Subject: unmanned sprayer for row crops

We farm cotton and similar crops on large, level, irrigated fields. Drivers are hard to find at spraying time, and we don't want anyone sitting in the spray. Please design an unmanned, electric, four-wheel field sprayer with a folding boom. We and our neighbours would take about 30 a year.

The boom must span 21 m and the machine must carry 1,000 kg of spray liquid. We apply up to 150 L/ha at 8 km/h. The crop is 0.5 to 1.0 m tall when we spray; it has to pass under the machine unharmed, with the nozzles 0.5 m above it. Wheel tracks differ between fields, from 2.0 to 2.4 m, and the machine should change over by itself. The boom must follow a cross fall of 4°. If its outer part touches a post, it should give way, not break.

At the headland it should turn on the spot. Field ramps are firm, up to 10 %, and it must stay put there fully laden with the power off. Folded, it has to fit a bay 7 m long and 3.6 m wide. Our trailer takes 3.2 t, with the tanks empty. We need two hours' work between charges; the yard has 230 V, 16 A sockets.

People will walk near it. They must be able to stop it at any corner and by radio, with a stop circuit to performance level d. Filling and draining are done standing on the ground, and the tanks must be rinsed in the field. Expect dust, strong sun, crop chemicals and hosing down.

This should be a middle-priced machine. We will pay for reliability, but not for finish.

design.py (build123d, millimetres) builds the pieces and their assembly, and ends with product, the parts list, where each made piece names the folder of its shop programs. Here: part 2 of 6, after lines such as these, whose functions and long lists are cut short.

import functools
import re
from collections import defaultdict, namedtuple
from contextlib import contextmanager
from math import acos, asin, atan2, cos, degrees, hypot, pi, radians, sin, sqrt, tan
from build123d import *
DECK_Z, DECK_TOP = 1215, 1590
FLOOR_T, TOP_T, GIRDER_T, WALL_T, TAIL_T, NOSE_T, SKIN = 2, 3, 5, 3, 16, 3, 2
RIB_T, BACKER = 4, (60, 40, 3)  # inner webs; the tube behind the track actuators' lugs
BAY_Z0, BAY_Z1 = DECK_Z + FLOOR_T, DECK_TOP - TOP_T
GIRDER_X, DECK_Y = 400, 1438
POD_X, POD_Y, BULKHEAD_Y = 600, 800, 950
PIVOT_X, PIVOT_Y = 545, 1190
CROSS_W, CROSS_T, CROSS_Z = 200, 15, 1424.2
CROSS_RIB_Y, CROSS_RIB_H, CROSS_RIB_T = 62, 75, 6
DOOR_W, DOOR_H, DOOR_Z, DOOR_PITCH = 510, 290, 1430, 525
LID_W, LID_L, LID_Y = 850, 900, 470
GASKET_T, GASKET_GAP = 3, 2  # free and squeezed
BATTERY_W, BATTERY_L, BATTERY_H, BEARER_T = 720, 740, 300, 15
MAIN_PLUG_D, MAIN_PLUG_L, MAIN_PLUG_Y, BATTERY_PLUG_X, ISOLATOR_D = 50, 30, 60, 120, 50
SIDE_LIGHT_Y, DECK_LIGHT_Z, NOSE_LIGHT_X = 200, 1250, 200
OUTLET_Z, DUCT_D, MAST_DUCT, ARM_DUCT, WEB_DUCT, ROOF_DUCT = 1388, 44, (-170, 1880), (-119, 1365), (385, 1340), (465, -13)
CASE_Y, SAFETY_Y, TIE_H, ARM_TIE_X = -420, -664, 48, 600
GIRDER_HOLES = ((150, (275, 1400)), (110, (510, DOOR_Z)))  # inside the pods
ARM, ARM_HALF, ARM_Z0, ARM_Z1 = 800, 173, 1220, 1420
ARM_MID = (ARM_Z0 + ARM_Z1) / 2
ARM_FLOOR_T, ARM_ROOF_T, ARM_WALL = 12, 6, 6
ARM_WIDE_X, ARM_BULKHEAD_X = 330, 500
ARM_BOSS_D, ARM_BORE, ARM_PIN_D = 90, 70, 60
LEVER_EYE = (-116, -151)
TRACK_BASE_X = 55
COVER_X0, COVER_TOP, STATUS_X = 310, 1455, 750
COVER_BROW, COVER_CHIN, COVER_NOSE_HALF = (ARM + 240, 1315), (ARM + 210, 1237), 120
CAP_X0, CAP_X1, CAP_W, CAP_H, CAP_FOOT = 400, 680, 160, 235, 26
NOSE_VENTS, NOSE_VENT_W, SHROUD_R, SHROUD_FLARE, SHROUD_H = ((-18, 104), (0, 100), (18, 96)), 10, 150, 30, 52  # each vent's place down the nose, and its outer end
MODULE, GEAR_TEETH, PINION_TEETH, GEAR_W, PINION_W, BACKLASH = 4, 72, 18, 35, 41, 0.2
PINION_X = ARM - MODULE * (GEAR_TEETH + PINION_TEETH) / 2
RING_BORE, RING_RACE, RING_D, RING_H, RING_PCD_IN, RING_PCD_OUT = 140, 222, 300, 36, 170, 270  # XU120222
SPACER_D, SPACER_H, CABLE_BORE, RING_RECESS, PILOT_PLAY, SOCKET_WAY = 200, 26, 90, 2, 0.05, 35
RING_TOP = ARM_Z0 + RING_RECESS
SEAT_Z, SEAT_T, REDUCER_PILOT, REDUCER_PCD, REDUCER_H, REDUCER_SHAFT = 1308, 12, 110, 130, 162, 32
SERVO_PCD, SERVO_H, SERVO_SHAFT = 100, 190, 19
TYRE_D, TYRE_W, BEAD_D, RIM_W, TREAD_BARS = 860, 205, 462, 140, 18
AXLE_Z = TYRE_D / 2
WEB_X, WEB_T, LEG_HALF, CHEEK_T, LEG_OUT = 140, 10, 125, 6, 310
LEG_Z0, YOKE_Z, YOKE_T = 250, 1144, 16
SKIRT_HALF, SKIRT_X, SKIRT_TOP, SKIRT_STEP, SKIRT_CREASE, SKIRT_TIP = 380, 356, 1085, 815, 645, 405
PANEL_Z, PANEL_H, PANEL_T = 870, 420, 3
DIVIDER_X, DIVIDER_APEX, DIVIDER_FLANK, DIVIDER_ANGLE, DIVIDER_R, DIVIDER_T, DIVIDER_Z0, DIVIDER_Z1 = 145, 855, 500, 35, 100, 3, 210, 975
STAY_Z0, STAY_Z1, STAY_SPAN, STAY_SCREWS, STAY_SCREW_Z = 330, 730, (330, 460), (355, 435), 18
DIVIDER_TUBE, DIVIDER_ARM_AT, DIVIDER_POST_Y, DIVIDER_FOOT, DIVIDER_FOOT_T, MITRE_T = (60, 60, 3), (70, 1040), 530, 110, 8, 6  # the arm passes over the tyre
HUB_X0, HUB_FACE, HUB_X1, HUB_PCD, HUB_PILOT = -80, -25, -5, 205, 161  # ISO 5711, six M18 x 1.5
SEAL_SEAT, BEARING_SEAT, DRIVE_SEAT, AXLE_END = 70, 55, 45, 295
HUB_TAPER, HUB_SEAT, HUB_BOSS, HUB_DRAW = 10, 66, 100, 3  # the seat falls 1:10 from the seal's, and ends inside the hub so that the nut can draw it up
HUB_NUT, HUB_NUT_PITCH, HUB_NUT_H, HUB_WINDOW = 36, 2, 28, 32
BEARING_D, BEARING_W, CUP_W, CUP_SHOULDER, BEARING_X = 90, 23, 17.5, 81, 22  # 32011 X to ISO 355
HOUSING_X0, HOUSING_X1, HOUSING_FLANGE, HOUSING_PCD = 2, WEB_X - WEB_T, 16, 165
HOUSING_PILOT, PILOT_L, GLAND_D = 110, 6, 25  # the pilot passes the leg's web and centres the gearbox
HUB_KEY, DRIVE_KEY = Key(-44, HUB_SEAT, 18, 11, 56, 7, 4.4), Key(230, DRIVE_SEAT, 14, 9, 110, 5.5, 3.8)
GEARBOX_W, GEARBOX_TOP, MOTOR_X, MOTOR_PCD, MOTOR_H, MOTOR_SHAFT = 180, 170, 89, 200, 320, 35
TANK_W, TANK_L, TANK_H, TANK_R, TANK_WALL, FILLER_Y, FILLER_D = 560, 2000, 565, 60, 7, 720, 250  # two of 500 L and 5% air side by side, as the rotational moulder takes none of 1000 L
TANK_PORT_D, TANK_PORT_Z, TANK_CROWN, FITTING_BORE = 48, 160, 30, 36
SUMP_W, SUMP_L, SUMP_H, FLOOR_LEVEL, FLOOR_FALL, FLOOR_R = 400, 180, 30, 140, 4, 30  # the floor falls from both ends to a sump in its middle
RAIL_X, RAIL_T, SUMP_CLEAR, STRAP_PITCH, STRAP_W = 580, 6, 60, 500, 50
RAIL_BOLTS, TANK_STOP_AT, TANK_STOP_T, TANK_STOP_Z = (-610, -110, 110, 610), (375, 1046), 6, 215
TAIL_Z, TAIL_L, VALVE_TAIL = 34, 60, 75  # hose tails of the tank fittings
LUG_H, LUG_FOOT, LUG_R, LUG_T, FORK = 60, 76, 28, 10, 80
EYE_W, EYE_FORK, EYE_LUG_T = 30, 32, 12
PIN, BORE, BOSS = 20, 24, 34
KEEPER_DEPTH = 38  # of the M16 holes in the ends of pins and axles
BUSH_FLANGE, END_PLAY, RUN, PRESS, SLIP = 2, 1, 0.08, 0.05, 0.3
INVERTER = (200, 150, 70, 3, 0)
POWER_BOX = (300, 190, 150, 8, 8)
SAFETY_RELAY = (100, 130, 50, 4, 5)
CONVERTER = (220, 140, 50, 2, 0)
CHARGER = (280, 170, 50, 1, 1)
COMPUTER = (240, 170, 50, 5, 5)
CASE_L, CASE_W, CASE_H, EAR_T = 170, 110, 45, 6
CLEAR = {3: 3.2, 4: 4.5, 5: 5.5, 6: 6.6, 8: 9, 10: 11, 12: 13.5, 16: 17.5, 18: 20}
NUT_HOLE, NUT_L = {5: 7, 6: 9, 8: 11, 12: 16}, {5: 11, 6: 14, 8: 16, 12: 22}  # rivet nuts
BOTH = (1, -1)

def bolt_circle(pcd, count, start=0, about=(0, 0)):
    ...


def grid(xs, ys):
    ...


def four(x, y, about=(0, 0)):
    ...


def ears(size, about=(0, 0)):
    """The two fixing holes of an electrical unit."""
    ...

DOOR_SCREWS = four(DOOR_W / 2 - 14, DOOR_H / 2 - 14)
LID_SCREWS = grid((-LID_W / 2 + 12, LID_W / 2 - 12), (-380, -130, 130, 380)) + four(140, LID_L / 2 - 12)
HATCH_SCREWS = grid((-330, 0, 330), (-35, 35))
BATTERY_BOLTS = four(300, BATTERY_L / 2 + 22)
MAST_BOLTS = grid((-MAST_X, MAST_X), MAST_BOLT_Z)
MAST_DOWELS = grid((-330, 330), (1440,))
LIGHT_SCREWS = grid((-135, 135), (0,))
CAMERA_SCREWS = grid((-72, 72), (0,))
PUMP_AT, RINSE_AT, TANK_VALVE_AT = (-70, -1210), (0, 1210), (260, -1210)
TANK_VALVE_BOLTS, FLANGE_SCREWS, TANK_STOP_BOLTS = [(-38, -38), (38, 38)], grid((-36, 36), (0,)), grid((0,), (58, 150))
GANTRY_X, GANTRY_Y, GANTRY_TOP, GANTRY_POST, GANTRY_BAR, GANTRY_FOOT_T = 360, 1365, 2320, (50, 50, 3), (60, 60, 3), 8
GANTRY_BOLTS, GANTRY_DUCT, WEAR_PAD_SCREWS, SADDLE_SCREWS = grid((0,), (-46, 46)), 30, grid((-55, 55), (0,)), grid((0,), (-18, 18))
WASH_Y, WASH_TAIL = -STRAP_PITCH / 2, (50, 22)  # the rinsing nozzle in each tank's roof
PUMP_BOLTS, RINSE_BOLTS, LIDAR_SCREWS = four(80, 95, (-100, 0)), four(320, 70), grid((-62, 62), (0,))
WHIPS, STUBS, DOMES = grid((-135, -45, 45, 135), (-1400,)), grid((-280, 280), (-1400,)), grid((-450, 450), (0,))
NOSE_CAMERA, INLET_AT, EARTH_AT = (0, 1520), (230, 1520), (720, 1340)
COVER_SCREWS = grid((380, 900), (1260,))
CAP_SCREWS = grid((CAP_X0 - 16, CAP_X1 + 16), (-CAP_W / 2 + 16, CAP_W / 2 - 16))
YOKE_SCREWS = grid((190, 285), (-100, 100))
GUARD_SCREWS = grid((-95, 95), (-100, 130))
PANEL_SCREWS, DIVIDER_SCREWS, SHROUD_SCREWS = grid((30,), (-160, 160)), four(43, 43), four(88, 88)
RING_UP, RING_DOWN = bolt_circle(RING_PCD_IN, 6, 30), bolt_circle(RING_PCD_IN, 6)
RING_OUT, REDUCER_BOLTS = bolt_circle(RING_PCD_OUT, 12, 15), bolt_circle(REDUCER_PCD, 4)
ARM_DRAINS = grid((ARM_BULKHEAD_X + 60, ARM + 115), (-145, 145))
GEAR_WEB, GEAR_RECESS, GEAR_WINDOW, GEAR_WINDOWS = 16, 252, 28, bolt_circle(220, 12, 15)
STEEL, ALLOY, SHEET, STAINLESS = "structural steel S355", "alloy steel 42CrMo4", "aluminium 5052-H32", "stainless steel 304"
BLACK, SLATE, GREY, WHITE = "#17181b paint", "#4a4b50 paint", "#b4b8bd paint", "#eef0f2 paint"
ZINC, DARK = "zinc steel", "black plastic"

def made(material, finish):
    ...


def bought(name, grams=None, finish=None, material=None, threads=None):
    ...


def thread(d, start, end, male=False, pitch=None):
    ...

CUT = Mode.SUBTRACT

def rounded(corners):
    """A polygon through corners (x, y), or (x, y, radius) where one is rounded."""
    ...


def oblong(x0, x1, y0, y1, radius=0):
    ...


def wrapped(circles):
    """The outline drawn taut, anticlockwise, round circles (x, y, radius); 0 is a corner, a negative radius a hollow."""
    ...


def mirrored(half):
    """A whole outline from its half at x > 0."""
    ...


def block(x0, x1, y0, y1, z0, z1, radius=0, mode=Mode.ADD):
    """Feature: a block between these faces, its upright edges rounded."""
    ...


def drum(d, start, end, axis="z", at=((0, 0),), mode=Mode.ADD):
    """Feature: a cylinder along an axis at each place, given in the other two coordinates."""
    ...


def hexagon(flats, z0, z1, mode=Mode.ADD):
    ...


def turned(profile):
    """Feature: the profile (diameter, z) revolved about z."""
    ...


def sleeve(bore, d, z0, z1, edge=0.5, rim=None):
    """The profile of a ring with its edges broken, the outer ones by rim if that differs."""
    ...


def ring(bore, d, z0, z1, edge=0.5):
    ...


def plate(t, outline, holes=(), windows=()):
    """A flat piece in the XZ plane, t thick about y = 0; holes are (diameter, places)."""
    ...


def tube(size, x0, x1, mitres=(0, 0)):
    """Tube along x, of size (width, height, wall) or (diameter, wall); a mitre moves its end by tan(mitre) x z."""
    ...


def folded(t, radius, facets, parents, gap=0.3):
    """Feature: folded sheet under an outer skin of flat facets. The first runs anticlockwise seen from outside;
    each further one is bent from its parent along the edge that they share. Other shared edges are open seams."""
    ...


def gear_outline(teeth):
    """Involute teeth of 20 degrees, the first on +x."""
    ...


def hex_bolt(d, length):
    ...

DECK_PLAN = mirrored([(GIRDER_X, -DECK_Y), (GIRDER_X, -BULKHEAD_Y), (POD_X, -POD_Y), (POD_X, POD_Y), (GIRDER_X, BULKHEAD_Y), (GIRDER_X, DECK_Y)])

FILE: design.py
POD_CORNER = ((GIRDER_X + POD_X) / 2, (POD_Y + BULKHEAD_Y) / 2)
POD_ANGLE = degrees(atan2(POD_X - GIRDER_X, BULKHEAD_Y - POD_Y))
DOORS, PIVOTS = (-DOOR_PITCH, 0, DOOR_PITCH), grid((-PIVOT_X, PIVOT_X), (0,))
STRAPS = (-STRAP_PITCH, 0, STRAP_PITCH)
DUCT_Z = BAY_Z0 + BEARER_T + BATTERY_H + 20  # cables cross the deck above the batteries
DUCTS = mirrored(grid((300, LID_Y, POD_Y), (DUCT_Z,)))


def shifted(places, *abouts):
    return [(x + a, y + b) for a, b in abouts for x, y in places]


def pod_corner(end, z):
    """On the slanted end of the right pod, z pointing out."""
    return Pos(POD_CORNER[0], end * POD_CORNER[1], z) * Rot(0, 0, end * POD_ANGLE) * Rot(0, 90, 0)


def tank_stop_bolts():
    return [(s * TANK_STOP_AT[0], end * (TANK_STOP_AT[1] + y)) for s, end in grid(BOTH, BOTH) for _, y in TANK_STOP_BOLTS]


GANTRY_FEET = grid((-GANTRY_X, GANTRY_X), (GANTRY_Y,))
DECK_NUTS = {
    6: shifted(LID_SCREWS, (0, -LID_Y), (0, LID_Y)),
    8: shifted(PUMP_BOLTS, PUMP_AT) + shifted(RINSE_BOLTS, RINSE_AT) + shifted(TANK_VALVE_BOLTS, TANK_VALVE_AT) + shifted(GANTRY_BOLTS, *GANTRY_FEET),
    12: WHIPS + STUBS + grid((-RAIL_X, RAIL_X), RAIL_BOLTS) + tank_stop_bolts(),
}


@made(STEEL, BLACK)
def make_deck_floor():
    drains = four(340, 130) + four(340, 810) + four(340, 915) + four(500, 700)  # of the battery bay and the pods
    holes = [(50, four(TRACK_BASE_X, BULKHEAD_Y + LUG_H)), (16, drains), (40, [TANK_VALVE_AT]), (NUT_HOLE[5], shifted(FLANGE_SCREWS, TANK_VALVE_AT)), (NUT_HOLE[6], HATCH_SCREWS)]
    return plate(FLOOR_T, rounded(DECK_PLAN), holes, [oblong(x - 145, x + 145, -50, 50, 20) for x in (-165, 165)])


@made(SHEET, BLACK)
def make_belly_hatch():
    """The way to the batteries' plugs and fuses while the tanks are on"""
    return plate(SKIN, oblong(-350, 350, -65, 65, 15), [(CLEAR[6], HATCH_SCREWS), (12, grid((-280, 280), (0,)))])


@made(STEEL, BLACK)
def make_deck_top():
    holes = [*((NUT_HOLE[d], places) for d, places in DECK_NUTS.items()), (GANTRY_DUCT, GANTRY_FEET), (56, [TANK_VALVE_AT])]
    hatches = [oblong(-375, 375, y - 420, y + 420, 20) for y in (-LID_Y, LID_Y)]
    hatches += [oblong(-90, 90, y - 28, y + 75, 25) if y > 0 else oblong(-90, 90, y - 75, y + 28, 25) for y in (BULKHEAD_Y + LUG_H, -BULKHEAD_Y - LUG_H)]  # cable ways
    return plate(TOP_T, rounded(DECK_PLAN), holes, hatches)


def girder(fixings):
    windows = [oblong(-MAIN_PLUG_Y - 45, MAIN_PLUG_Y + 45, DOOR_Z - 45, DOOR_Z + 45, 30)]
    w, t, z0, z1 = CROSS_W / 2 + 0.2, CROSS_RIB_T / 2 + 0.2, CROSS_Z - 0.2, CROSS_Z + CROSS_T + 0.2
    slot = mirrored([(w, z0), (w, z1), (CROSS_RIB_Y + t, z1), (CROSS_RIB_Y + t, z1 + CROSS_RIB_H), (CROSS_RIB_Y - t, z1 + CROSS_RIB_H), (CROSS_RIB_Y - t, z1)])
    for end in BOTH:
        ram = end * (BULKHEAD_Y + LUG_H)
        windows += [rounded(shifted(slot, (end * PIVOT_Y, 0))), oblong(ram - 52, ram + 52, ARM_MID - 45, ARM_MID + 155, 20)]
    holes = [(6, [*fixings, *ears(POWER_BOX, (0, DOOR_Z)), EARTH_AT]), (DUCT_D, DUCTS), *((d, mirrored([at])) for d, at in GIRDER_HOLES)]
    return plate(GIRDER_T, oblong(-DECK_Y, DECK_Y, BAY_Z0, BAY_Z1), holes, windows)


@made(STEEL, BLACK)
def make_right_girder():
    return girder(ears(CONVERTER, (DOORS[0], DOOR_Z)) + ears(CHARGER, (DOORS[2], DOOR_Z)))


@made(STEEL, BLACK)
def make_left_girder():
    return girder([(SAFETY_Y + y, DOOR_Z) for _, y in ears(SAFETY_RELAY)] + ears((CASE_L, CASE_W), (CASE_Y, DOOR_Z)) + ears(COMPUTER, (DOORS[2], DOOR_Z)))


@made(STEEL, BLACK)
def make_cross_plate():
    x, y = GIRDER_X + 30, CROSS_W / 2
    outline = wrapped([(x, -y, 0), (PIVOT_X, 0, 70), (x, y, 0), (-x, y, 0), (-PIVOT_X, 0, 70), (-x, -y, 0)])
    return plate(CROSS_T, outline, [(ARM_BOSS_D + SLIP, PIVOTS)], [oblong(-320, 320, -50, 50, 40)])


@made(STEEL, BLACK)
def make_cross_rib():
    """Two stand on each upper cross plate, and carry the wheel loads in through the girders"""
    return plate(CROSS_RIB_T, rounded(mirrored([(PIVOT_X, 0), (PIVOT_X, 15), (GIRDER_X + 15, CROSS_RIB_H), (GIRDER_X - 30, CROSS_RIB_H), (250, 45)])))


@made(STEEL, BLACK)
def make_pivot_eye():
    """The upper and the lower one are welded in on one mandrel, which keeps them in line"""
    return ring(ARM_PIN_D + SLIP / 2, ARM_BOSS_D, 0, CROSS_T, 1)


@made(STEEL, BLACK)
def make_cross_web():
    x = GIRDER_X - GIRDER_T
    return plate(RIB_T, oblong(-x, x, BAY_Z0, CROSS_Z), [(110, grid((-240, 0, 240), (ARM_MID,)))])


@made(STEEL, BLACK)
def make_deck_bulkhead():
    x = GIRDER_X - GIRDER_T
    return plate(RIB_T, oblong(-x, x, BAY_Z0, BAY_Z1), windows=[oblong(-350, 350, 1470, 1570, 25)])


@made(STEEL, BLACK)
def make_bulkhead_backer():
    return tube(BACKER, GIRDER_T - GIRDER_X, GIRDER_X - GIRDER_T)


@made(STEEL, BLACK)
def make_battery_bearer():
    x = GIRDER_X - GIRDER_T
    return plate(BEARER_T, rounded(mirrored([(250, -10), (270, -22), (x, -22), (x, 22), (270, 22), (250, 10)])), [(12, {(a, 0) for a, _ in BATTERY_BOLTS})])


@made(STEEL, BLACK)
def make_tail_plate():
    """A frame: the mast's bolts pull next to the girders."""
    return plate(TAIL_T, oblong(-GIRDER_X - 10, GIRDER_X + 10, DECK_Z, DECK_TOP), [(16, MAST_BOLTS), (20, MAST_DOWELS)], [oblong(-300, 300, DECK_Z + 30, DECK_TOP - 30, 40)])


@made(STEEL, BLACK)
def make_nose_plate():
    lights = grid((-NOSE_LIGHT_X, NOSE_LIGHT_X), (DECK_LIGHT_Z,))
    holes = [(NUT_HOLE[5], shifted(LIGHT_SCREWS, *lights) + shifted(CAMERA_SCREWS, NOSE_CAMERA) + shifted(FLANGE_SCREWS, INLET_AT)), (15, [*lights, NOSE_CAMERA]), (20.5, [INLET_AT])]
    return plate(NOSE_T, oblong(-GIRDER_X, GIRDER_X, DECK_Z, DECK_TOP), holes)


@made(STEEL, BLACK)
def make_pod_wall():
    upright = lambda a, b: [(*a, BAY_Z0), (*b, BAY_Z0), (*b, BAY_Z1), (*a, BAY_Z1)]
    short = WALL_T * cos(radians(POD_ANGLE))  # the inner edge meets the girder
    ends = [upright((POD_X, end * POD_Y), (GIRDER_X + short, end * (BULKHEAD_Y - short / tan(radians(POD_ANGLE))))) for end in BOTH]
    lights = grid((-SIDE_LIGHT_Y, SIDE_LIGHT_Y), (DECK_LIGHT_Z,))
    with BuildPart() as part:
        folded(WALL_T, 6, [upright((POD_X, -POD_Y), (POD_X, POD_Y)), *ends], [0, 0])
        with BuildSketch(Plane.YZ.offset(POD_X)):
            with Locations(*grid(DOORS, (DOOR_Z,))):
                RectangleRounded(DOOR_W - 50, DOOR_H - 50, 20)
                with Locations(*DOOR_SCREWS):
                    Circle(NUT_HOLE[6] / 2)
            with Locations(*lights):
                Circle(15 / 2)
                with Locations(*LIGHT_SCREWS):
                    Circle(NUT_HOLE[5] / 2)
        extrude(amount=-WALL_T, mode=CUT)
        with Locations(*(pod_corner(end, OUTLET_Z) for end in BOTH)):
            Cylinder(DUCT_D / 2, 4 * WALL_T, mode=CUT)
    return part.part


def door_plate(t, holes=(), windows=()):
    return plate(t, oblong(-DOOR_W / 2, DOOR_W / 2, -DOOR_H / 2, DOOR_H / 2, 8), [(CLEAR[6], DOOR_SCREWS), *holes], windows)


@made(SHEET, "#2c2e36 paint")
def make_side_door():
    return door_plate(SKIN)


@made(SHEET, "#2c2e36 paint")
def make_isolator_door():
    return door_plate(SKIN, [(ISOLATOR_D + 4, [(0, 0)])])


@made("foam", "black rubber")
def make_door_gasket():
    """Closed-cell EPDM with an adhesive back"""
    return door_plate(GASKET_T, windows=[oblong(25 - DOOR_W / 2, DOOR_W / 2 - 25, 25 - DOOR_H / 2, DOOR_H / 2 - 25, 20)])


def lid_plate(t, windows=()):
    return plate(t, oblong(-LID_W / 2, LID_W / 2, -LID_L / 2, LID_L / 2, 25), [(CLEAR[6], LID_SCREWS)], windows)


@made(SHEET, BLACK)
def make_deck_lid():
    return lid_plate(SKIN)


@made("foam", "black rubber")
def make_lid_gasket():
    """Closed-cell EPDM with an adhesive back"""
    return lid_plate(GASKET_T, [oblong(25 - LID_W / 2, LID_W / 2 - 25, 25 - LID_L / 2, LID_L / 2 - 25, 20)])


# ---------------------------------------------------------------- track arm and steering


def arm_plan(nose):
    return wrapped([(0, 0, 68), (ARM_WIDE_X, -ARM_HALF, 0), *((x, -y, 0) for x, y in nose), *((x, y, 0) for x, y in reversed(nose)), (ARM_WIDE_X, ARM_HALF, 0)])


def arm_floor_blank():
    holes = [(ARM_BOSS_D + SLIP, [(0, 0)]), (RING_RACE + 6, [(ARM, 0)]), (CLEAR[16], shifted(RING_OUT, (ARM, 0))), (70, grid((200, 310, 420), (0,))), (90, grid((420,), (-110, 110))), (CLEAR[8], ARM_DRAINS)]
    blank = plate(ARM_FLOOR_T, arm_plan([(ARM + 130, ARM_HALF), (ARM + 165, 120)]), holes)
    with BuildPart() as part:
        add(blank, rotation=(-90, 0, 0))
    return part.part


@made(STEEL, BLACK)
def make_arm_floor():
    """The recess that seats and centres the slewing ring is milled after welding, from the same zero as the reducer's bore"""
    with BuildPart() as part:
        add(arm_floor_blank())
        drum(RING_D + PILOT_PLAY, -ARM_FLOOR_T / 2, RING_RECESS - ARM_FLOOR_T / 2, at=[(ARM, 0)], mode=CUT)
    return part.part


@made(STEEL, BLACK)
def make_arm_roof():
    return plate(ARM_ROOF_T, arm_plan([(ARM_BULKHEAD_X + 15, ARM_HALF)]), [(ARM_BOSS_D + SLIP, [(0, 0)]), (DUCT_D, [ROOF_DUCT])])


@made(STEEL, BLACK)
def make_arm_web():
    return plate(RIB_T, oblong(0, ARM_BULKHEAD_X, ARM_Z0 + ARM_FLOOR_T, ARM_Z1 - ARM_ROOF_T), [(DUCT_D, [WEB_DUCT]), (90, grid((150, 280), (ARM_MID,)))])


@made(STEEL, BLACK)
def make_arm_side():
    z0, z1 = ARM_Z0 + ARM_FLOOR_T, ARM_Z1 - ARM_ROOF_T
    return plate(ARM_WALL, rounded([(ARM_WIDE_X, z0), (ARM + 130, z0), (ARM + 130, z0 + 60), (ARM - 100, z1), (ARM_WIDE_X, z1)]), [(6, [*COVER_SCREWS, (ARM_TIE_X, ARM_DUCT[1])]), (100, [(420, 1335)])])


@made(STEEL, BLACK)
def make_arm_bulkhead():
    y = ARM_HALF - ARM_WALL
    return plate(ARM_WALL, oblong(-y, y, ARM_Z0 + ARM_FLOOR_T, ARM_Z1 - ARM_ROOF_T), [(DUCT_D, [ARM_DUCT])])


def reducer_seat(bore):
    """Two ways let a socket down to the ring's bolts under it."""
    y = ARM_HALF - ARM_WALL
    half = [(ARM_BULKHEAD_X + ARM_WALL, -y), (PINION_X + 62, -y), (PINION_X + 62, -80), (PINION_X + 94, -58), (PINION_X + 78, -15)]
    ways = [p for p in shifted(RING_OUT, (ARM, 0)) if p[0] < PINION_X + REDUCER_PILOT / 2]
    holes = [(bore, [(PINION_X, 0)]), (SOCKET_WAY, ways), (8, shifted(REDUCER_BOLTS, (PINION_X, 0))), (75, grid((570,), (-112, 112)))]
    return plate(SEAT_T, rounded([*half, *((a, -b) for a, b in reversed(half))]), holes)


@made(STEEL, BLACK)
def make_reducer_seat():
    return reducer_seat(REDUCER_PILOT + PILOT_PLAY)


@made(STEEL, BLACK)
def make_arm_lever():
    """A half collar on the arm's boss, with the track actuator's eye"""
    r = (ARM_BOSS_D + SLIP) / 2
    with BuildSketch() as outline:
        add(wrapped([(0, 72, 0), (-32, 32, 40), (*LEVER_EYE, LUG_R), (0, -72, 0)]))
        Circle(r, mode=CUT)
    return plate(EYE_LUG_T, outline.sketch, [(PIN, [LEVER_EYE])])


@made(STEEL, BLACK)
def make_arm_boss():
    return ring(ARM_BORE, ARM_BOSS_D, 0, ARM_Z1 - ARM_Z0, 1)


ARM_PIN_L = CROSS_Z + 2 * CROSS_T - DECK_Z - 0.2


@made(ALLOY, ZINC)
def make_arm_pin():
    d = ARM_PIN_D - RUN
    with BuildPart() as part:
        turned([(0, -ARM_PIN_L), (d - 4, -ARM_PIN_L), (d, 2 - ARM_PIN_L), (d, 0), (0, 0)])
        hexagon(70, 0, 12)
        drum(16, -ARM_PIN_L, KEEPER_DEPTH - ARM_PIN_L, mode=CUT)
    return part.part


SLEWING_RING = "sealed crossed roller slewing bearing XU120222, 140 x 300 x 36"


@bought(SLEWING_RING, 7000, "steel", "bearing steel 100Cr6", [thread(16, (*p, RING_H), (*p, 0)) for p in RING_OUT])
def make_slewing_outer_ring():
    with BuildPart() as part:
        turned(sleeve(RING_RACE + 0.1, RING_D, 0, RING_H, 1))
        drum(RING_RACE + 12.1, 11.95, RING_H - 11.95, mode=CUT)  # raceway
        drum(16, 0, RING_H, at=RING_OUT, mode=CUT)
    return part.part


@bought(SLEWING_RING, 5400, "steel", "bearing steel 100Cr6", [thread(16, (*p, RING_H), (*p, 0)) for p in RING_UP + RING_DOWN])
def make_slewing_inner_ring():
    with BuildPart() as part:
        turned(sleeve(RING_BORE, RING_RACE, 0, RING_H, 1))
        turned(sleeve(RING_RACE - 4, RING_RACE + 12, 12, RING_H - 12))  # roller row
        drum(16, 0, RING_H, at=RING_UP + RING_DOWN, mode=CUT)
    return part.part


@made("aluminium 6061-T6", "aluminium")
def make_steering_spacer():
    """One under the slewing ring and one over it."""
    pilot = RING_BORE - 0.2
    with BuildPart() as part:
        turned(sleeve(CABLE_BORE, pilot, -5, SPACER_H + 5, 1))
        turned(sleeve(CABLE_BORE + 20, SPACER_D, 0, SPACER_H, 1))
        drum(CLEAR[16], 0, SPACER_H, at=RING_DOWN, mode=CUT)
    return part.part


@made(ALLOY, "blackened steel")
def make_steering_gear():
    with BuildPart() as part:
        extrude(gear_outline(GEAR_TEETH), GEAR_W, dir=(0, 0, 1))
        drum(RING_BORE, 0, GEAR_W, mode=CUT)
        drum(GEAR_RECESS, GEAR_WEB, GEAR_W, mode=CUT)
        chamfer(part.edges().filter_by(GeomType.CIRCLE).filter_by(lambda e: e.radius < RING_BORE / 2 + 1), 1)
        drum(CLEAR[16], 0, GEAR_W, at=RING_UP, mode=CUT)
        drum(GEAR_WINDOW, 0, GEAR_W, at=GEAR_WINDOWS, mode=CUT)
    return part.part


PINION_KEY, PINION_KEY_TO = 10, REDUCER_SHAFT / 2 + 3.3  # DIN 6885


@made(ALLOY, "blackened steel")
def make_steering_pinion():
    with BuildPart() as part:
        extrude(gear_outline(PINION_TEETH), PINION_W, dir=(0, 0, 1))
        drum(REDUCER_SHAFT, 0, PINION_W, mode=CUT)
        chamfer(part.edges().filter_by(GeomType.CIRCLE).filter_by(lambda e: e.radius < REDUCER_SHAFT / 2 + 1), 0.5)
        block(0, PINION_KEY_TO, -PINION_KEY / 2, PINION_KEY / 2, 0, PINION_W, mode=CUT)
    return part.part


@made(STEEL, ZINC)
def make_pinion_washer():
    with BuildPart() as part:
        drum(REDUCER_SHAFT + 12, 0, 3)
        drum(CLEAR[6], 0, 3, mode=CUT)
    return part.part


REDUCER = "three-stage planetary reducer, size 115, 150:1, 400 N m, keyed output and input"
PINION_Z = RING_TOP + SPACER_H - 3


@bought(REDUCER, 7000, "aluminium", threads=[thread(6, (*p, REDUCER_H), (*p, REDUCER_H - 16)) for p in bolt_circle(SERVO_PCD, 4, 45)])
def make_steering_reducer():
    with BuildPart() as part:
        drum(REDUCER_PILOT, -8, 0)
        drum(146, 0, 14)
        drum(115, 14, REDUCER_H - 25)
        block(-46, 46, -46, 46, REDUCER_H - 25, REDUCER_H, 8)
        drum(40.1, -8, REDUCER_H, mode=CUT)
        drum(92, 19.9, 110.1, mode=CUT)
        drum(CLEAR[8], 0, 14, at=REDUCER_BOLTS, mode=CUT)
        drum(6, REDUCER_H - 16, REDUCER_H, at=bolt_circle(SERVO_PCD, 4, 45), mode=CUT)
    return part.part


@bought(REDUCER, 2400, "steel", ALLOY, [thread(6, (0, 0, PINION_Z - SEAT_Z), (0, 0, PINION_Z - SEAT_Z + 14))])
def make_reducer_output():
    with BuildPart() as part:
        drum(REDUCER_SHAFT, PINION_Z - SEAT_Z, 0)
        drum(40, PINION_Z + PINION_W - SEAT_Z, 20)
        drum(90, 20, 80)  # planet carriers
        block(0, PINION_KEY_TO - 0.3, -PINION_KEY / 2, PINION_KEY / 2, PINION_Z + 3 - SEAT_Z, PINION_Z + PINION_W - 3 - SEAT_Z)
        drum(6, PINION_Z - SEAT_Z, PINION_Z - SEAT_Z + 14, mode=CUT)
    return part.part


@bought(REDUCER, 600, "steel", ALLOY)
def make_reducer_input():
    with BuildPart() as part:
        drum(60, 80.2, 110)
        drum(40, 110, REDUCER_H - 4)
        drum(SERVO_SHAFT, REDUCER_H - 38, REDUCER_H, mode=CUT)
        block(0, 12.3, -3, 3, REDUCER_H - 38, REDUCER_H, mode=CUT)
    return part.part


SERVO = "integrated servo motor 96 V 1000 W, 3.2 N m, 3000 rpm, with driver, brake and multi-turn absolute encoder"


@bought(SERVO, 3200, BLACK)
def make_steering_motor():
    with BuildPart() as part:
        block(-44, 44, -44, 44, 0, 10, 8)
        drum(80, 10, 120)  # stator
        drum(74, 120, 150)  # brake
        block(-45, 40, -28, 28, 150, SERVO_H, 6)  # encoder and driver
        drum(18, -58, -44, "x", grid((-13, 13), (170,)))
        drum(SERVO_SHAFT + 0.1, 0, 20, mode=CUT)
        drum(45, 19.9, 110.1, mode=CUT)
        drum(CLEAR[6], 0, 10, at=bolt_circle(SERVO_PCD, 4, 45), mode=CUT)
    return part.part


@bought(SERVO, 1100, "steel")
def make_steering_rotor():
    with BuildPart() as part:
        drum(SERVO_SHAFT, -35, 20)
        drum(44, 20, 110)
        block(0, 12, -3, 3, -33, -8)
    return part.part


NOSE_MIDDLE, NOSE_FALL = (Vector(COVER_BROW) + Vector(COVER_CHIN)) / 2, Vector(COVER_BROW) - Vector(COVER_CHIN)
STOP_SEAT = Pos(NOSE_MIDDLE.X, 0, NOSE_MIDDLE.Y) * Rot(0, 90 + degrees(atan2(NOSE_FALL.X, NOSE_FALL.Y)), 0)  # z points out of the cover's nose


@made(SHEET, WHITE)
def make_arm_cover():
    w, z0 = ARM_HALF + SKIN, ARM_Z0 + 2
    tail, ridge = (COVER_X0, w, COVER_TOP), (ARM - 5, w, COVER_TOP)
    brow, chin = ((x, COVER_NOSE_HALF, z) for x, z in (COVER_BROW, COVER_CHIN))
    cheek, jaw, heel = (ARM + 170, w, 1300), (ARM + 140, w, z0), (COVER_X0, w, z0)
    left = lambda *points: [(x, -y, z) for x, y, z in points]
    across = lambda a, b: [*left(a, b), b, a]
    flank = [[tail, ridge, cheek, jaw, heel], [ridge, brow, cheek], [brow, chin, jaw, cheek]]
    facets = [across(tail, ridge), across(ridge, brow), across(brow, chin), *flank, *(left(*f) for f in flank)]
    with BuildPart() as part:
        folded(SKIN, 3, facets, [0, 1, 0, 1, 2, 0, 1, 2])
        block(CAP_X0 + 24, CAP_X1 - 8, -58, 58, COVER_TOP - SKIN, COVER_TOP, 12, CUT)
        drum(CLEAR[5], COVER_TOP - SKIN, COVER_TOP, at=CAP_SCREWS, mode=CUT)
        drum(16.5, COVER_TOP - SKIN, COVER_TOP, at=[(STATUS_X, 0)], mode=CUT)
        drum(CLEAR[6], -w, w, "y", COVER_SCREWS, CUT)
        with Locations(STOP_SEAT):
            Cylinder(16.5 / 2, 4 * SKIN, mode=CUT)
        with BuildSketch(STOP_SEAT):
            for (x, y), s in grid(NOSE_VENTS, BOTH):
                add(oblong(x - NOSE_VENT_W / 2, x + NOSE_VENT_W / 2, *sorted((s * 32, s * y)), 4))
        extrude(amount=-SKIN, mode=CUT)
    return part.part


def cap_arch(inset):
    return [(CAP_X1 - inset, CAP_H - inset, 40 - inset), (CAP_X0 + inset, CAP_H - inset, 120 - inset)]


@made(SHEET, BLACK)
def make_motor_cap():
    t, x0, x1 = SKIN, CAP_X0 - CAP_FOOT, CAP_X1 + CAP_FOOT
    outside = [(x1, t), (CAP_X1, t, 3), *cap_arch(0), (CAP_X0, t, 3), (x0, t)]
    inside = [(x1, 0), (CAP_X1 - t, 0, 3 + t), *cap_arch(t), (CAP_X0 + t, 0, 3 + t), (x0, 0)]
    with BuildPart() as part:
        extrude(Plane.XZ * rounded(outside + inside[::-1]), CAP_W / 2, both=True)
        drum(CLEAR[5], 0, t, at=CAP_SCREWS, mode=CUT)
    return part.part


@made(SHEET, BLACK)
def make_motor_cap_side():
    inset = SKIN / 2  # leaves an open corner for the weld
    return plate(SKIN, rounded([(CAP_X1 - inset, 0.5), *cap_arch(inset), (CAP_X0 + inset, 0.5)]))


# ---------------------------------------------------------------- leg and wheel drive

HOUSING_BOLTS, HOUSING_SCREWS = bolt_circle(HOUSING_PCD, 6), bolt_circle(HOUSING_PCD, 6, 30)  # through to the gearbox; into the web
LEG_DUCT_Z = 1060


@made(STEEL, BLACK)
def make_leg_web():
    axle = (0, AXLE_Z)
    holes = [(HOUSING_PILOT + 2 * SLIP, [axle]), (CLEAR[12], shifted(HOUSING_BOLTS, axle)), (10, shifted(HOUSING_SCREWS, axle)), (GLAND_D, [(0, LEG_DUCT_Z)])]
    return plate(WEB_T, oblong(-LEG_HALF, LEG_HALF, LEG_Z0, YOKE_Z), holes)


@made(STEEL, BLACK)
def make_leg_cheek():
    inner = WEB_X - WEB_T
    outline = rounded([(inner, LEG_Z0), (210, LEG_Z0), (LEG_OUT, 600), (LEG_OUT, YOKE_Z), (-100, YOKE_Z), (-100, YOKE_Z - 30), (10, 970), (inner, 920, 30)])
    return plate(CHEEK_T, outline, [(6, shifted(PANEL_SCREWS, (WEB_X, PANEL_Z))), (CLEAR[8], shifted(DIVIDER_SCREWS, DIVIDER_ARM_AT)), (80, grid((225,), (630, 760, 885)))], [oblong(195, 265, 975, 1085, 25)])


@made(STEEL, BLACK)
def make_leg_yoke():
    outline = wrapped([(0, 0, 150), (LEG_OUT, -150, 0), (LEG_OUT, 150, 0)])
    with BuildSketch() as centre:
        Circle(RING_BORE / 2 + SLIP)
    return plate(YOKE_T, outline, [(CLEAR[16], RING_DOWN), (6, YOKE_SCREWS + SHROUD_SCREWS)], [centre.sketch, oblong(155, 290, -85, 85, 25)])


def swapped(places):
    return [(b, a) for a, b in places]

@made(STEEL, BLACK)
def make_bearing_housing():
    """Both cups are pressed against the solid land between them."""
    x0, x1, neck, end = HOUSING_X0, HOUSING_X1, HOUSING_X1 - HOUSING_FLANGE, WEB_X + PILOT_L
    seat, pilot, land = BEARING_D - 0.03, HOUSING_PILOT - PILOT_PLAY, (BEARING_X + BEARING_W, HOUSING_X1 - BEARING_W)  # N7
    outside = [(108, x0), (110, x0 + 1), (110, neck - 3), (116, neck), (193, neck), (195, neck + 1), (195, x1 - 1), (193, x1), (pilot, x1), (pilot, end - 1), (pilot - 2, end)]
    inside = [(BEARING_D + 4, end), (BEARING_D + 2, end - 1), (BEARING_D + 2, x1), (seat, x1 - 2), (seat, land[1]), (CUP_SHOULDER, land[1]), (CUP_SHOULDER, land[0]), (seat, land[0])]
    mouth = [(seat, x0 + 11), (BEARING_D + 2, x0 + 10), (95, x0 + 10), (95, x0 + 1), (97, x0)]
    with BuildPart() as part:
        turned(outside + inside + mouth)
        drum(CLEAR[12], neck, x1, at=swapped(HOUSING_BOLTS), mode=CUT)
        drum(CLEAR[10], neck, x1, at=swapped(HOUSING_SCREWS), mode=CUT)
    return part.part


AXLE_THREAD = (HOUSING_X1 + 2, HOUSING_X1 + 16)  # M50 x 1.5 for the KM10 nut
HUB_THREAD, HUB_CORE, CONE_END = (HUB_X0 - HUB_NUT_H - 3, HUB_X0 - 1), HUB_NUT - 1.5 * HUB_NUT_PITCH, HUB_X0 + HUB_DRAW
HUB_WINDOWS = bolt_circle(HUB_PCD - 5, 6, 30)


def hub_cone(x, press=0):
    """The corner (diameter, x) of the hub's taper seat."""
    return SEAL_SEAT + x / HUB_TAPER - press, x


@made(ALLOY, "blackened steel")
def make_axle():
    (x0, x1), (t0, t1), seat = HUB_THREAD, AXLE_THREAD, BEARING_SEAT + 0.02
    with BuildPart() as part:
        turned([
            (0, x0), (HUB_CORE, x0), (HUB_NUT, x0 + 1.5), (HUB_NUT, x1), (HUB_CORE, x1), (HUB_CORE, CONE_END),
            hub_cone(CONE_END, 2), hub_cone(CONE_END + 1), hub_cone(0), (SEAL_SEAT, BEARING_X - 3), (SEAL_SEAT - 2, BEARING_X),
            (seat, BEARING_X), (seat, t0 - 5), (BEARING_SEAT - 2, t0 - 4), (47.6, t0 - 4), (47.6, t0), (50, t0), (50, t1 - 1.2), (47.6, t1),
            (DRIVE_SEAT - 0.02, t1), (DRIVE_SEAT - 0.02, AXLE_END - 1), (DRIVE_SEAT - 2, AXLE_END), (4.6, AXLE_END), (0, AXLE_END - 4),
        ])
        for key in (HUB_KEY, DRIVE_KEY):
            with BuildSketch(Plane.YZ.offset(key.shaft / 2 - key.depth)):
                with Locations((0, key.at)):
                    SlotOverall(key.length, key.width, rotation=90)
            extrude(amount=key.height, mode=CUT)
    return part.part


@made(ALLOY, BLACK)
def make_wheel_hub():
    """Drawn up its taper, it grips by friction; the key is a safeguard."""
    pilot = HUB_PILOT - 0.2
    with BuildPart() as part:
        turned([
            (HUB_BOSS - 2, HUB_X0), (HUB_BOSS, HUB_X0 + 1), (HUB_BOSS, HUB_FACE - 10), (pilot - 2, HUB_FACE - 10), (pilot, HUB_FACE - 9), (pilot, HUB_FACE),
            (243, HUB_FACE), (245, HUB_FACE + 1), (245, HUB_X1 - 1), (243, HUB_X1),
            hub_cone(HUB_X1, -2), hub_cone(HUB_X1 - 1, PRESS), hub_cone(HUB_X0, PRESS),
        ])
        block(0, HUB_SEAT / 2 + HUB_KEY.roof, -HUB_KEY.width / 2, HUB_KEY.width / 2, HUB_X0, HUB_X1, mode=CUT)
        drum(18, HUB_FACE, HUB_X1, at=bolt_circle(HUB_PCD, 6), mode=CUT)
        drum(HUB_WINDOW, HUB_FACE, HUB_X1, at=HUB_WINDOWS, mode=CUT)
    return part.part


@bought("flanged all-metal lock nut M36 x 2, class 10, for axles; tightened to 1000 N m", 480, ZINC, ALLOY, [thread(HUB_NUT, (0, 0, 0), (0, 0, HUB_NUT_H), pitch=HUB_NUT_PITCH)])
def make_hub_nut():
    with BuildPart() as part:
        hexagon(55, 0, HUB_NUT_H)
        turned([(0, 0), (82, 0), (82, 6), (54, 16), (0, 16)])
        drum(HUB_NUT, 0, HUB_NUT_H, mode=CUT)
    return part.part


def parallel_key(key):
    with BuildPart() as part:
        with BuildSketch():
            SlotOverall(key.length, key.width)
        extrude(amount=key.height)
    return part.part


@bought("parallel key DIN 6885 A 18 x 11 x 56", 81, "steel", "steel C45")
def make_hub_key():
    return parallel_key(HUB_KEY)


@bought("parallel key DIN 6885 A 14 x 9 x 110", 106, "steel", "steel C45")
def make_drive_key():
    return parallel_key(DRIVE_KEY)


WHEEL_BEARING = "tapered roller bearing 32011 X, 55 x 90 x 23"


@bought(WHEEL_BEARING, 200, "steel", "bearing steel 100Cr6")
def make_wheel_bearing_cup():
    with BuildPart() as part:
        turned([(76.6, 0), (BEARING_D, 0, 1.5), (BEARING_D, CUP_W, 0.5), (85.35, CUP_W)])
    return part.part


@bought(WHEEL_BEARING, 350, "steel", "bearing steel 100Cr6")
def make_wheel_bearing_cone():
    with BuildPart() as part:
        turned([(BEARING_SEAT, 0, 1), (66, 0), (66, 2), (77.5, 2), (85.25, CUP_W), (85.25, 20), (73, 20), (73, BEARING_W), (BEARING_SEAT, BEARING_W, 1.5)])  # with its rollers and cage
    return part.part


@bought("cassette shaft seal 70 x 95 x 10", 90, "black rubber", "rubber NBR")
def make_hub_seal():
    return ring(SEAL_SEAT, 95.04, 0, 10)


@bought("self-locking bearing nut KM10, M50 x 1.5", 140, "steel", "steel C45", [thread(50, (0, 0, 0), (0, 0, 11), pitch=1.5)])
def make_axle_nut():
    with BuildPart() as part:
        turned(sleeve(50, 70, 0, 11))
        with PolarLocations(35, 4):
            Box(5, 6, 30, mode=CUT)
    return part.part


GEARBOX = "helical-bevel gearbox 48:1, 820 N m, 1500 N m peak, keyed hollow shaft 45"
MOTOR_BOLTS = bolt_circle(MOTOR_PCD, 4, 45)
GEARBOX_THREADS = (
    [thread(12, (0, *p), (24, *p)) for p in HOUSING_BOLTS]
    + [thread(12, (MOTOR_X + x, y, GEARBOX_TOP), (MOTOR_X + x, y, GEARBOX_TOP - 24)) for x, y in MOTOR_BOLTS]
    + [thread(6, (GEARBOX_W, *p), (GEARBOX_W - 14, *p)) for p in GUARD_SCREWS]
)


@bought(GEARBOX, 20000, BLACK, "cast iron", GEARBOX_THREADS)
def make_wheel_gearbox():
    with BuildPart() as part:
        extrude(Plane.YZ * oblong(-115, 115, -125, GEARBOX_TOP, 25), GEARBOX_W, dir=(1, 0, 0))
        drum(HOUSING_PILOT, 0, PILOT_L + 1, "x", mode=CUT)
        drum(70.1, 0, GEARBOX_W - 10, "x", mode=CUT)
        drum(192, MOTOR_X - 20.1, MOTOR_X + 20.1, "x", mode=CUT)
        drum(55.1, 80, GEARBOX_TOP, at=[(MOTOR_X, 0)], mode=CUT)
        drum(68, 85, 110.1, at=[(MOTOR_X, 0)], mode=CUT)
        drum(12, 0, 24, "x", HOUSING_BOLTS, CUT)
        drum(12, GEARBOX_TOP - 24, GEARBOX_TOP, at=shifted(MOTOR_BOLTS, (MOTOR_X, 0)), mode=CUT)
        drum(6, GEARBOX_W - 14, GEARBOX_W, "x", GUARD_SCREWS, CUT)
    return part.part


@bought(GEARBOX, 8000, "steel", ALLOY)
def make_gearbox_output():
    with BuildPart() as part:
        drum(70, 8, GEARBOX_W - 12, "x")
        drum(190, MOTOR_X - 20, MOTOR_X + 20, "x")  # crown wheel
        drum(DRIVE_SEAT, 0, GEARBOX_W, "x", mode=CUT)
        block(0, GEARBOX_W, -DRIVE_KEY.width / 2, DRIVE_KEY.width / 2, -DRIVE_SEAT / 2 - DRIVE_KEY.roof, 0, mode=CUT)
    return part.part


@bought(GEARBOX, 1200, "steel", ALLOY)
def make_gearbox_input():
    with BuildPart() as part:
        drum(66, 95.5, 110)
        drum(55, 110, GEARBOX_TOP - 3)
        drum(MOTOR_SHAFT, GEARBOX_TOP - 58, GEARBOX_TOP, mode=CUT)
        block(0, 20.8, -5, 5, GEARBOX_TOP - 58, GEARBOX_TOP, mode=CUT)
    return part.part


WHEEL_MOTOR = "brushless traction motor 96 V 5000 W, 16 N m, 3000 rpm, with 28 N m spring brake and encoder"  # 1340 N m at the wheel: it holds the laden machine on 19 degrees


@bought(WHEEL_MOTOR, 16000, BLACK)
def make_wheel_motor():
    with BuildPart() as part:
        block(-88, 88, -88, 88, 0, 16, 16)
        drum(168, 16, 220)  # stator
        drum(150, 220, 280)  # brake
        drum(110, 280, MOTOR_H - 15)  # encoder
        drum(26, MOTOR_H - 15, MOTOR_H, at=grid((0,), (-28, 28)))
        drum(MOTOR_SHAFT + 0.1, 0, 30, mode=CUT)
        drum(91, 29.9, 200.1, mode=CUT)
        drum(CLEAR[12], 0, 16, at=MOTOR_BOLTS, mode=CUT)
    return part.part


@bought(WHEEL_MOTOR, 7000, "steel")
def make_wheel_rotor():
    with BuildPart() as part:
        drum(MOTOR_SHAFT, -55, 30)
        drum(90, 30, 200)
        block(0, 20.5, -5, 5, -52, -8)
    return part.part


WHEEL = "tractor wheel: 7.50-18 R-1 tyre, 12 ply, load index 116 A8 (1250 kg, 1875 kg up to 10 km/h), on a 5.50F x 18 rim, six holes on 205"


@bought(WHEEL, 12000, BLACK, "mild steel S235")
def make_rim():
    w = RIM_W / 2
    band = [(BEAD_D - 10, w + 5), (BEAD_D + 40, w + 5), (BEAD_D + 40, w), (BEAD_D, w)]
    with BuildPart() as part:
        turned([*band, *((d, -z) for d, z in reversed(band))])
        turned([(HUB_PILOT, HUB_FACE - 8), (280, HUB_FACE - 8), (400, -6), (BEAD_D - 6, -6), (BEAD_D - 6, 0), (396, 0), (276, HUB_FACE), (HUB_PILOT, HUB_FACE)])
        drum(CLEAR[18], HUB_FACE - 8, HUB_FACE, at=bolt_circle(HUB_PCD, 6), mode=CUT)
    return part.part


@bought(WHEEL, 19000, "black rubber", "rubber NR")
def make_tyre():
    w, r = TYRE_W / 2, TYRE_D / 2
    wall = [(BEAD_D, RIM_W / 2), (BEAD_D + 44, RIM_W / 2), (590, w, 60), (TYRE_D - 100, w - 7), (TYRE_D - 68, w - 20), (TYRE_D - 54, 45)]
    crown = [(r - 75, w), (r - 15, w), (r + 3, 20)]

    def tread_bar(side):
        with BuildPart() as bar:
            extrude(Plane.YZ.offset(r - 90) * rounded([(y, side * z) for y, z in ((-68, -8), (-36, -8), (72, w + 2), (40, w + 2))]), 95, dir=(1, 0, 0))
            extrude(Plane.XZ * rounded(crown + [(x, -z) for x, z in reversed(crown)]), 80, both=True, mode=Mode.INTERSECT)
            Cylinder(r, 2 * TYRE_W, rotation=(0, 0, 180), mode=Mode.INTERSECT)
        return bar.part

    bars = {side: tread_bar(side) for side in BOTH}
    with BuildPart() as part:
        turned([*wall, *((d, -z, *rest) for d, z, *rest in reversed(wall))])
        for side, bar in bars.items():
            with PolarLocations(0, TREAD_BARS, side * 90 / TREAD_BARS):
                add(bar)
    return part.part


@bought("wheel bolt M18 x 1.5 x 28", 110, ZINC, "bolt steel 23MnB4", [thread(18, (0, 0, 0), (0, 0, -28), True, 1.5)])
def make_wheel_bolt():
    return hex_bolt(18, 28)


@made(SHEET, WHITE)
def make_leg_cover():
    step, corner, window = 18, 35, 250
    low_x, side_x, face_y, low_y = SKIRT_X - step, SKIRT_X - corner, SKIRT_HALF - corner, SKIRT_HALF - corner + step
    horn_y = 300
    knee_z = SKIRT_CREASE - (SKIRT_CREASE - SKIRT_TIP) * (SKIRT_HALF - low_y) / (SKIRT_HALF - horn_y)
    brow, ledge, waist = (SKIRT_X, face_y, SKIRT_TOP), (SKIRT_X, face_y, SKIRT_STEP), (low_x, low_y, SKIRT_STEP - step)
    knee, tip = (low_x, low_y, knee_z), (low_x, horn_y, SKIRT_TIP)
    shoulder, hip, back = (side_x, SKIRT_HALF, SKIRT_TOP), (side_x, SKIRT_HALF, SKIRT_CREASE), (WEB_X, SKIRT_HALF, SKIRT_CREASE)
    left = lambda points: [(x, -y, z) for x, y, z in points]
    across = lambda *points: [*points, *left(reversed(points))]
    flank = [[brow, ledge, waist, knee, hip, shoulder], [shoulder, hip, back, (WEB_X, SKIRT_HALF, SKIRT_TOP)], [back, hip, knee, tip, (225, horn_y, SKIRT_TIP)]]
    front = [across(ledge, brow), across(waist, ledge), across((low_x, window, SKIRT_CREASE), (low_x, window + 15, SKIRT_TIP), tip, knee, waist)]
    bevel = across(brow, (SKIRT_X - 13, face_y, SKIRT_TOP + 16))
    with BuildPart() as part:
        folded(SKIN, 3, [*front, *flank, *map(left, flank), bevel], [0, 1, 0, 3, 4, 0, 6, 7, 0])
        drum(CLEAR[6], -SKIRT_HALF, SKIRT_HALF, "y", shifted(PANEL_SCREWS, (WEB_X, PANEL_Z)), CUT)
    return part.part


PANEL_W = SKIRT_HALF - SKIN - LEG_HALF - CHEEK_T


@made(SHEET, WHITE)
def make_leg_back_panel():
    """A channel between cheek and cover; it carries the inverter."""
    x, y = PANEL_W / 2, PANEL_H / 2
    flanges = [[(s * x, -y, 0), (s * x, y, 0), (s * x, y, 45), (s * x, -y, 45)] for s in BOTH]
    with BuildPart() as part:
        folded(PANEL_T, 4, [[(-x, -y, 0), (-x, y, 0), (x, y, 0), (x, -y, 0)], *flanges], [0, 0])
        drum(CLEAR[6], -x, 0, "x", [(b, a) for a, b in PANEL_SCREWS], CUT)
        drum(NUT_HOLE[6], 0, x, "x", [(b, a) for a, b in PANEL_SCREWS], CUT)
        drum(CLEAR[6], 0, PANEL_T, at=[(b, a) for s in BOTH for a, b in ears(INVERTER, (s * 70, 0))], mode=CUT)
    return part.part


def divider_flank(side, along, z, inset=0):
    """On a flank of the crop divider, so far along it from the apex; the divider points to +x, and z points out of the flank."""
    return Pos(DIVIDER_APEX, 0, z) * Rot(0, 0, -side * DIVIDER_ANGLE) * Pos(-along, -side * inset, 0) * Rot(-90 * side, 0, 0)


def flank_point(*place):
    return tuple(round(v, 9) + 0 for v in divider_flank(*place).position)


def flank_screws(*heights):
    return [divider_flank(side, along, z) for side in BOTH for along, z in grid(STAY_SCREWS, heights)]


DIVIDER_ROWS, LIMITER_FLANGE = (STAY_Z0 - STAY_SCREW_Z, STAY_Z1 + STAY_SCREW_Z), 1.5


@made("PP", "#f1f1ee plastic")
def make_crop_divider():
    """UV-stabilised sheet that parts the crop ahead of a wheel; its wide holes let it grow in the sun."""
    corners = ((0, DIVIDER_Z0), (0, DIVIDER_Z1), (DIVIDER_FLANK, DIVIDER_Z1), (DIVIDER_FLANK, DIVIDER_Z0))
    with BuildPart() as part:
        folded(DIVIDER_T, DIVIDER_R, [[flank_point(side, *corner) for corner in corners] for side in (-1, 1)], [0])
        with Locations(*flank_screws(*DIVIDER_ROWS)):
            Cylinder(14 / 2, 4 * DIVIDER_T, mode=CUT)
    return part.part


@made(SHEET, WHITE)
def make_divider_stay():
    near, far = STAY_SPAN
    web = [flank_point(side, along, 0, DIVIDER_T) for side, along in ((1, near), (1, far), (-1, far), (-1, near))]
    flanges = [[flank_point(side, along, z, DIVIDER_T) for along, z in ((near, 0), (far, 0), (far, -32), (near, -32))] for side in BOTH]
    with BuildPart() as part:
        folded(PANEL_T, 4, [web, *flanges], [0, 0])
        with Locations(*flank_screws(-STAY_SCREW_Z)):
            Cylinder(CLEAR[6] / 2, 6 * PANEL_T, mode=CUT)
        with BuildSketch():  # the post passes one window on a right leg, and the other on a left one
            with Locations(*((DIVIDER_POST_Y, s * (DIVIDER_X - DIVIDER_ARM_AT[0])) for s in BOTH)):
                RectangleRounded(DIVIDER_TUBE[0] + SLIP, DIVIDER_TUBE[1] + SLIP, DIVIDER_TUBE[2])
        extrude(amount=-PANEL_T, mode=CUT)
    return part.part


@made(SHEET, WHITE)
def make_divider_foot():
    h = DIVIDER_FOOT / 2
    return plate(DIVIDER_FOOT_T, oblong(-h, h, -h, h, 12), [(CLEAR[8], DIVIDER_SCREWS)])


@made("aluminium 6063-T6", WHITE)
def make_divider_arm():
    """Arm and post are closed tube, mitred together: a push on the side of the divider's nose twists as well as bends them."""
    return tube(DIVIDER_TUBE, LEG_HALF + CHEEK_T + DIVIDER_FOOT_T, DIVIDER_POST_Y - MITRE_T / sqrt(2), (0, 45))


@made(SHEET, WHITE)
def make_mitre_plate():
    """It keeps the tubes square at their mitre"""
    x, z = DIVIDER_TUBE[0] / 2 + 6, DIVIDER_TUBE[1] / 2 + 20
    return plate(MITRE_T, oblong(-x, x, -z, z, 6))


@made("aluminium 6063-T6", WHITE)
def make_divider_post():
    return tube(DIVIDER_TUBE, STAY_Z0 - 10, DIVIDER_ARM_AT[1] - MITRE_T / sqrt(2), (0, -45))


@bought("flanged compression limiter for M6, 6.4 x 12 x 3, flange 20", 5, ZINC, "steel C45")
def make_compression_limiter():
    with BuildPart() as part:
        turned([(6.4, -DIVIDER_T), (12, -DIVIDER_T), (12, 0), (20, 0), (20, LIMITER_FLANGE), (6.4, LIMITER_FLANGE)])
    return part.part


@made(SHEET, BLACK)
def make_leg_cap():
    top, low = YOKE_Z + YOKE_T + SKIN, SKIRT_TOP + 2
    front, rear, notch = (LEG_OUT + 8, 335, top), (WEB_X, 335, top), (WEB_X, 156, top)
    front_foot, rear_foot = (SKIRT_X - 14, SKIRT_HALF - 14, low), (WEB_X, SKIRT_HALF - 14, low)
    left = lambda points: [(x, -y, z) for x, y, z in points]
    across = lambda *points: [*points, *left(reversed(points))]
    flank = [[front, rear, rear_foot, front_foot], [rear, notch, (WEB_X, 156, low), rear_foot]]
    with BuildPart() as part:
        folded(SKIN, 3, [across(front, rear, notch, (WEB_X + 12, 156, top)), across(front, front_foot), *flank, *map(left, flank)], [0] * 5)
        drum(CLEAR[6], top - SKIN, top, at=YOKE_SCREWS, mode=CUT)
    return part.part


@made(SHEET, BLACK)
def make_ring_shroud():
    """A bevelled collar on the yoke; it keeps stalks away from the slewing ring."""

    def rim(r, z):
        side = r * tan(radians(22.5))
        half = [(WEB_X - 5, r, z), (-side, r, z), (-r, side, z)]
        return [*half, *((x, -y, z) for x, y, z in reversed(half))]

    foot, lip = rim(SHROUD_R, 0), rim(SHROUD_R + SHROUD_FLARE, SHROUD_H)
    with BuildPart() as part:
        folded(SKIN, 3, [foot[::-1], *([foot[k], foot[k + 1], lip[k + 1], lip[k]] for k in range(5))], [0] * 5)
        drum(SPACER_D + 10, 0, SKIN, mode=CUT)
        drum(CLEAR[6], 0, SKIN, at=SHROUD_SCREWS, mode=CUT)
    return part.part


@made(SHEET, BLACK)
def make_gearbox_guard():
    x = GEARBOX_W + SKIN
    rim = mirrored([(150, -190), (245, -30), (245, 225)])
    flanges = [[(x, *a), (x, *b), (0, *b), (0, *a)] for a, b in zip(rim[3:] + rim[:2], rim[4:] + rim[:3])]
    with BuildPart() as part:
        folded(SKIN, 3, [[(x, *p) for p in rim], *flanges], [0] * 5)
        drum(CLEAR[6], GEARBOX_W, x, "x", GUARD_SCREWS, CUT)
    return part.part


@made(SHEET, BLACK)
def make_guard_boss():
    """The raised, bevelled middle of the guard; it stands on z = 0."""
    crown, foot = ([(x, y, z) for x, y in mirrored([(a, -b), (a, b)])] for a, b, z in ((125, 65, 28), (150, 90, 1.5)))
    with BuildPart() as part:
        folded(SKIN, 3, [crown, *([crown[k - 1], crown[k], foot[k], foot[k - 1]] for k in range(4))], [0] * 4)
    return part.part


# ---------------------------------------------------------------- tank and pump


def floor_z(y):
    """The underside of the tank's floor, above that of its sump."""
    return SUMP_H + (abs(y) - FLOOR_LEVEL) * tan(radians(FLOOR_FALL))


def on_floor(y):
    return Pos(0, y, floor_z(y)) * Rot(FLOOR_FALL, 0, 0)


def tank_body(inset=0):
    """The outside of the tank, or with inset the room in it. Raised panels between the straps stiffen the top, and a spine each slope of the floor."""
    slope = mirrored([(FLOOR_LEVEL, SUMP_H + inset, 500 - inset), (TANK_L, floor_z(TANK_L) + inset), (TANK_L, -SUMP_H)])
    with BuildPart() as body:
        block(inset - TANK_W / 2, TANK_W / 2 - inset, inset - TANK_L / 2, TANK_L / 2 - inset, 0, TANK_H - inset, TANK_R + 30 - inset)
        extrude(Plane.YZ * rounded(slope), TANK_W, both=True, mode=CUT)
        under = [edge for face in body.faces() if face.normal_at().Z < -0.9 for edge in face.edges()]
        fillet([edge for edge in under if under.count(edge) == 1], FLOOR_R - inset)
        fillet(body.edges().group_by(Axis.Z)[-1], TANK_R - inset)
    with BuildPart() as panel:
        block(inset - 170, 170 - inset, inset - 170, 170 - inset, TANK_H / 2, TANK_H + TANK_CROWN - inset, 50 - inset)
        fillet(panel.edges().group_by(Axis.Z)[-1], 15 - inset)
    with BuildPart() as sump:
        block(inset - SUMP_W / 2, SUMP_W / 2 - inset, inset - SUMP_L / 2, SUMP_L / 2 - inset, inset, TANK_H / 2, 50 - inset)
        fillet(sump.edges().group_by(Axis.Z)[0], 15 - inset)
    with BuildPart() as spine:
        block(-80 - inset, 80 + inset, -300 - inset, 300 + inset, -20, TANK_CROWN + inset, 50 + inset)
        fillet(spine.edges().group_by(Axis.Z)[-1], 12 + inset)
    with BuildPart() as part:
        add([body.part, sump.part])
        with Locations(*((0, y) for y in (-FILLER_Y, -STRAP_PITCH / 2, STRAP_PITCH / 2, FILLER_Y))):
            add(panel.part)
        fillet([edge for face in part.faces() for wire in face.inner_wires() for edge in wire.edges()], 12 + inset)
        with Locations(*(Rot(0, 0, turn) * on_floor(STRAP_PITCH) for turn in (0, 180))):
            add(spine.part, mode=CUT)
        slopes = part.faces().filter_by(lambda face: abs(face.normal_at().Y) > 0.01)
        fillet([edge for face in slopes for wire in face.inner_wires() for edge in wire.edges()], 15 - inset)
    return part.part


FILLER_SCREWS, FILLER_PILOT, ROOF_PORTS = bolt_circle(FILLER_D + 30, 8, 22.5), 2.7, grid((0,), (-FILLER_Y, WASH_Y))
TANK_PILOTS = shifted(FILLER_SCREWS, (0, FILLER_Y)) + shifted(FLANGE_SCREWS, *ROOF_PORTS)


@made("HDPE", "#e6eaf0 plastic")
def make_tank():
    top = TANK_H + TANK_CROWN
    with BuildPart() as part:
        add(tank_body())
        add(tank_body(TANK_WALL), mode=CUT)
        drum(FILLER_D, top - 2 * TANK_WALL, top, at=[(0, FILLER_Y)], mode=CUT)
        drum(FILLER_PILOT, top - 2 * TANK_WALL, top, at=TANK_PILOTS, mode=CUT)
        drum(TANK_PORT_D, -TANK_L / 2, 2 * TANK_WALL - TANK_L / 2, "y", [(0, TANK_PORT_Z)], CUT)
        drum(TANK_PORT_D, 0, 2 * TANK_WALL, mode=CUT)
        drum(TANK_PORT_D, top - 2 * TANK_WALL, top, at=ROOF_PORTS, mode=CUT)
    return part.part


@bought("vented tank lid 250 with gasketed ring and basket strainer", 900, DARK, "PP")
def make_tank_lid():
    with BuildPart() as part:
        turned([(0, 20), (FILLER_D - 10, 20), (FILLER_D - 10, -20), (FILLER_D - 2, -20), (FILLER_D - 2, 0), (FILLER_D + 48, 0), (FILLER_D + 48, 4), (FILLER_D + 10, 4), (FILLER_D + 10, 26, 6), (0, 26)])
        drum(CLEAR[4], 0, 4, at=FILLER_SCREWS, mode=CUT)
    return part.part


def tank_fitting(*tails):
    """Its spigot points to -z; each hose tail is given by its direction."""
    with BuildPart() as part:
        turned([(0, -TANK_WALL), (TANK_PORT_D - 0.4, -TANK_WALL), (TANK_PORT_D - 0.4, 0), (70, 0), (70, 6), (46, 6), (46, 58), (0, 58)])
        for d, mode in ((38, Mode.ADD), (28, CUT)):
            for way in tails:
                with BuildSketch(Plane((0, 0, TAIL_Z), z_dir=way).offset(20 if mode == Mode.ADD else 4)):
                    Circle(d / 2)
                extrude(amount=TAIL_L - (20 if mode == Mode.ADD else 4), mode=mode)
        drum(FITTING_BORE, -TANK_WALL, 52, mode=CUT)
    return part.part


JET_STUB = 18
FITTING_THREAD = [thread(FITTING_BORE, (0, 0, -TANK_WALL), (0, 0, JET_STUB + 2 - TANK_WALL), pitch=2)]


@bought("spin-weld tank elbow with a 38 hose tail, M36 x 2 inside", 110, DARK, "HDPE", FITTING_THREAD)
def make_tank_elbow():
    return tank_fitting((1, 0, 0))


@bought("spin-weld tank tee with two 38 hose tails, M36 x 2 inside", 130, DARK, "HDPE", FITTING_THREAD)
def make_return_tee():
    return tank_fitting((1, 0, 0), (0, 0, 1))


@bought("spin-weld side-outlet tank elbow with two 38 hose tails", 130, DARK, "HDPE")
def make_suction_tee():
    return tank_fitting((1, 0, 0), (0, -1, 0))
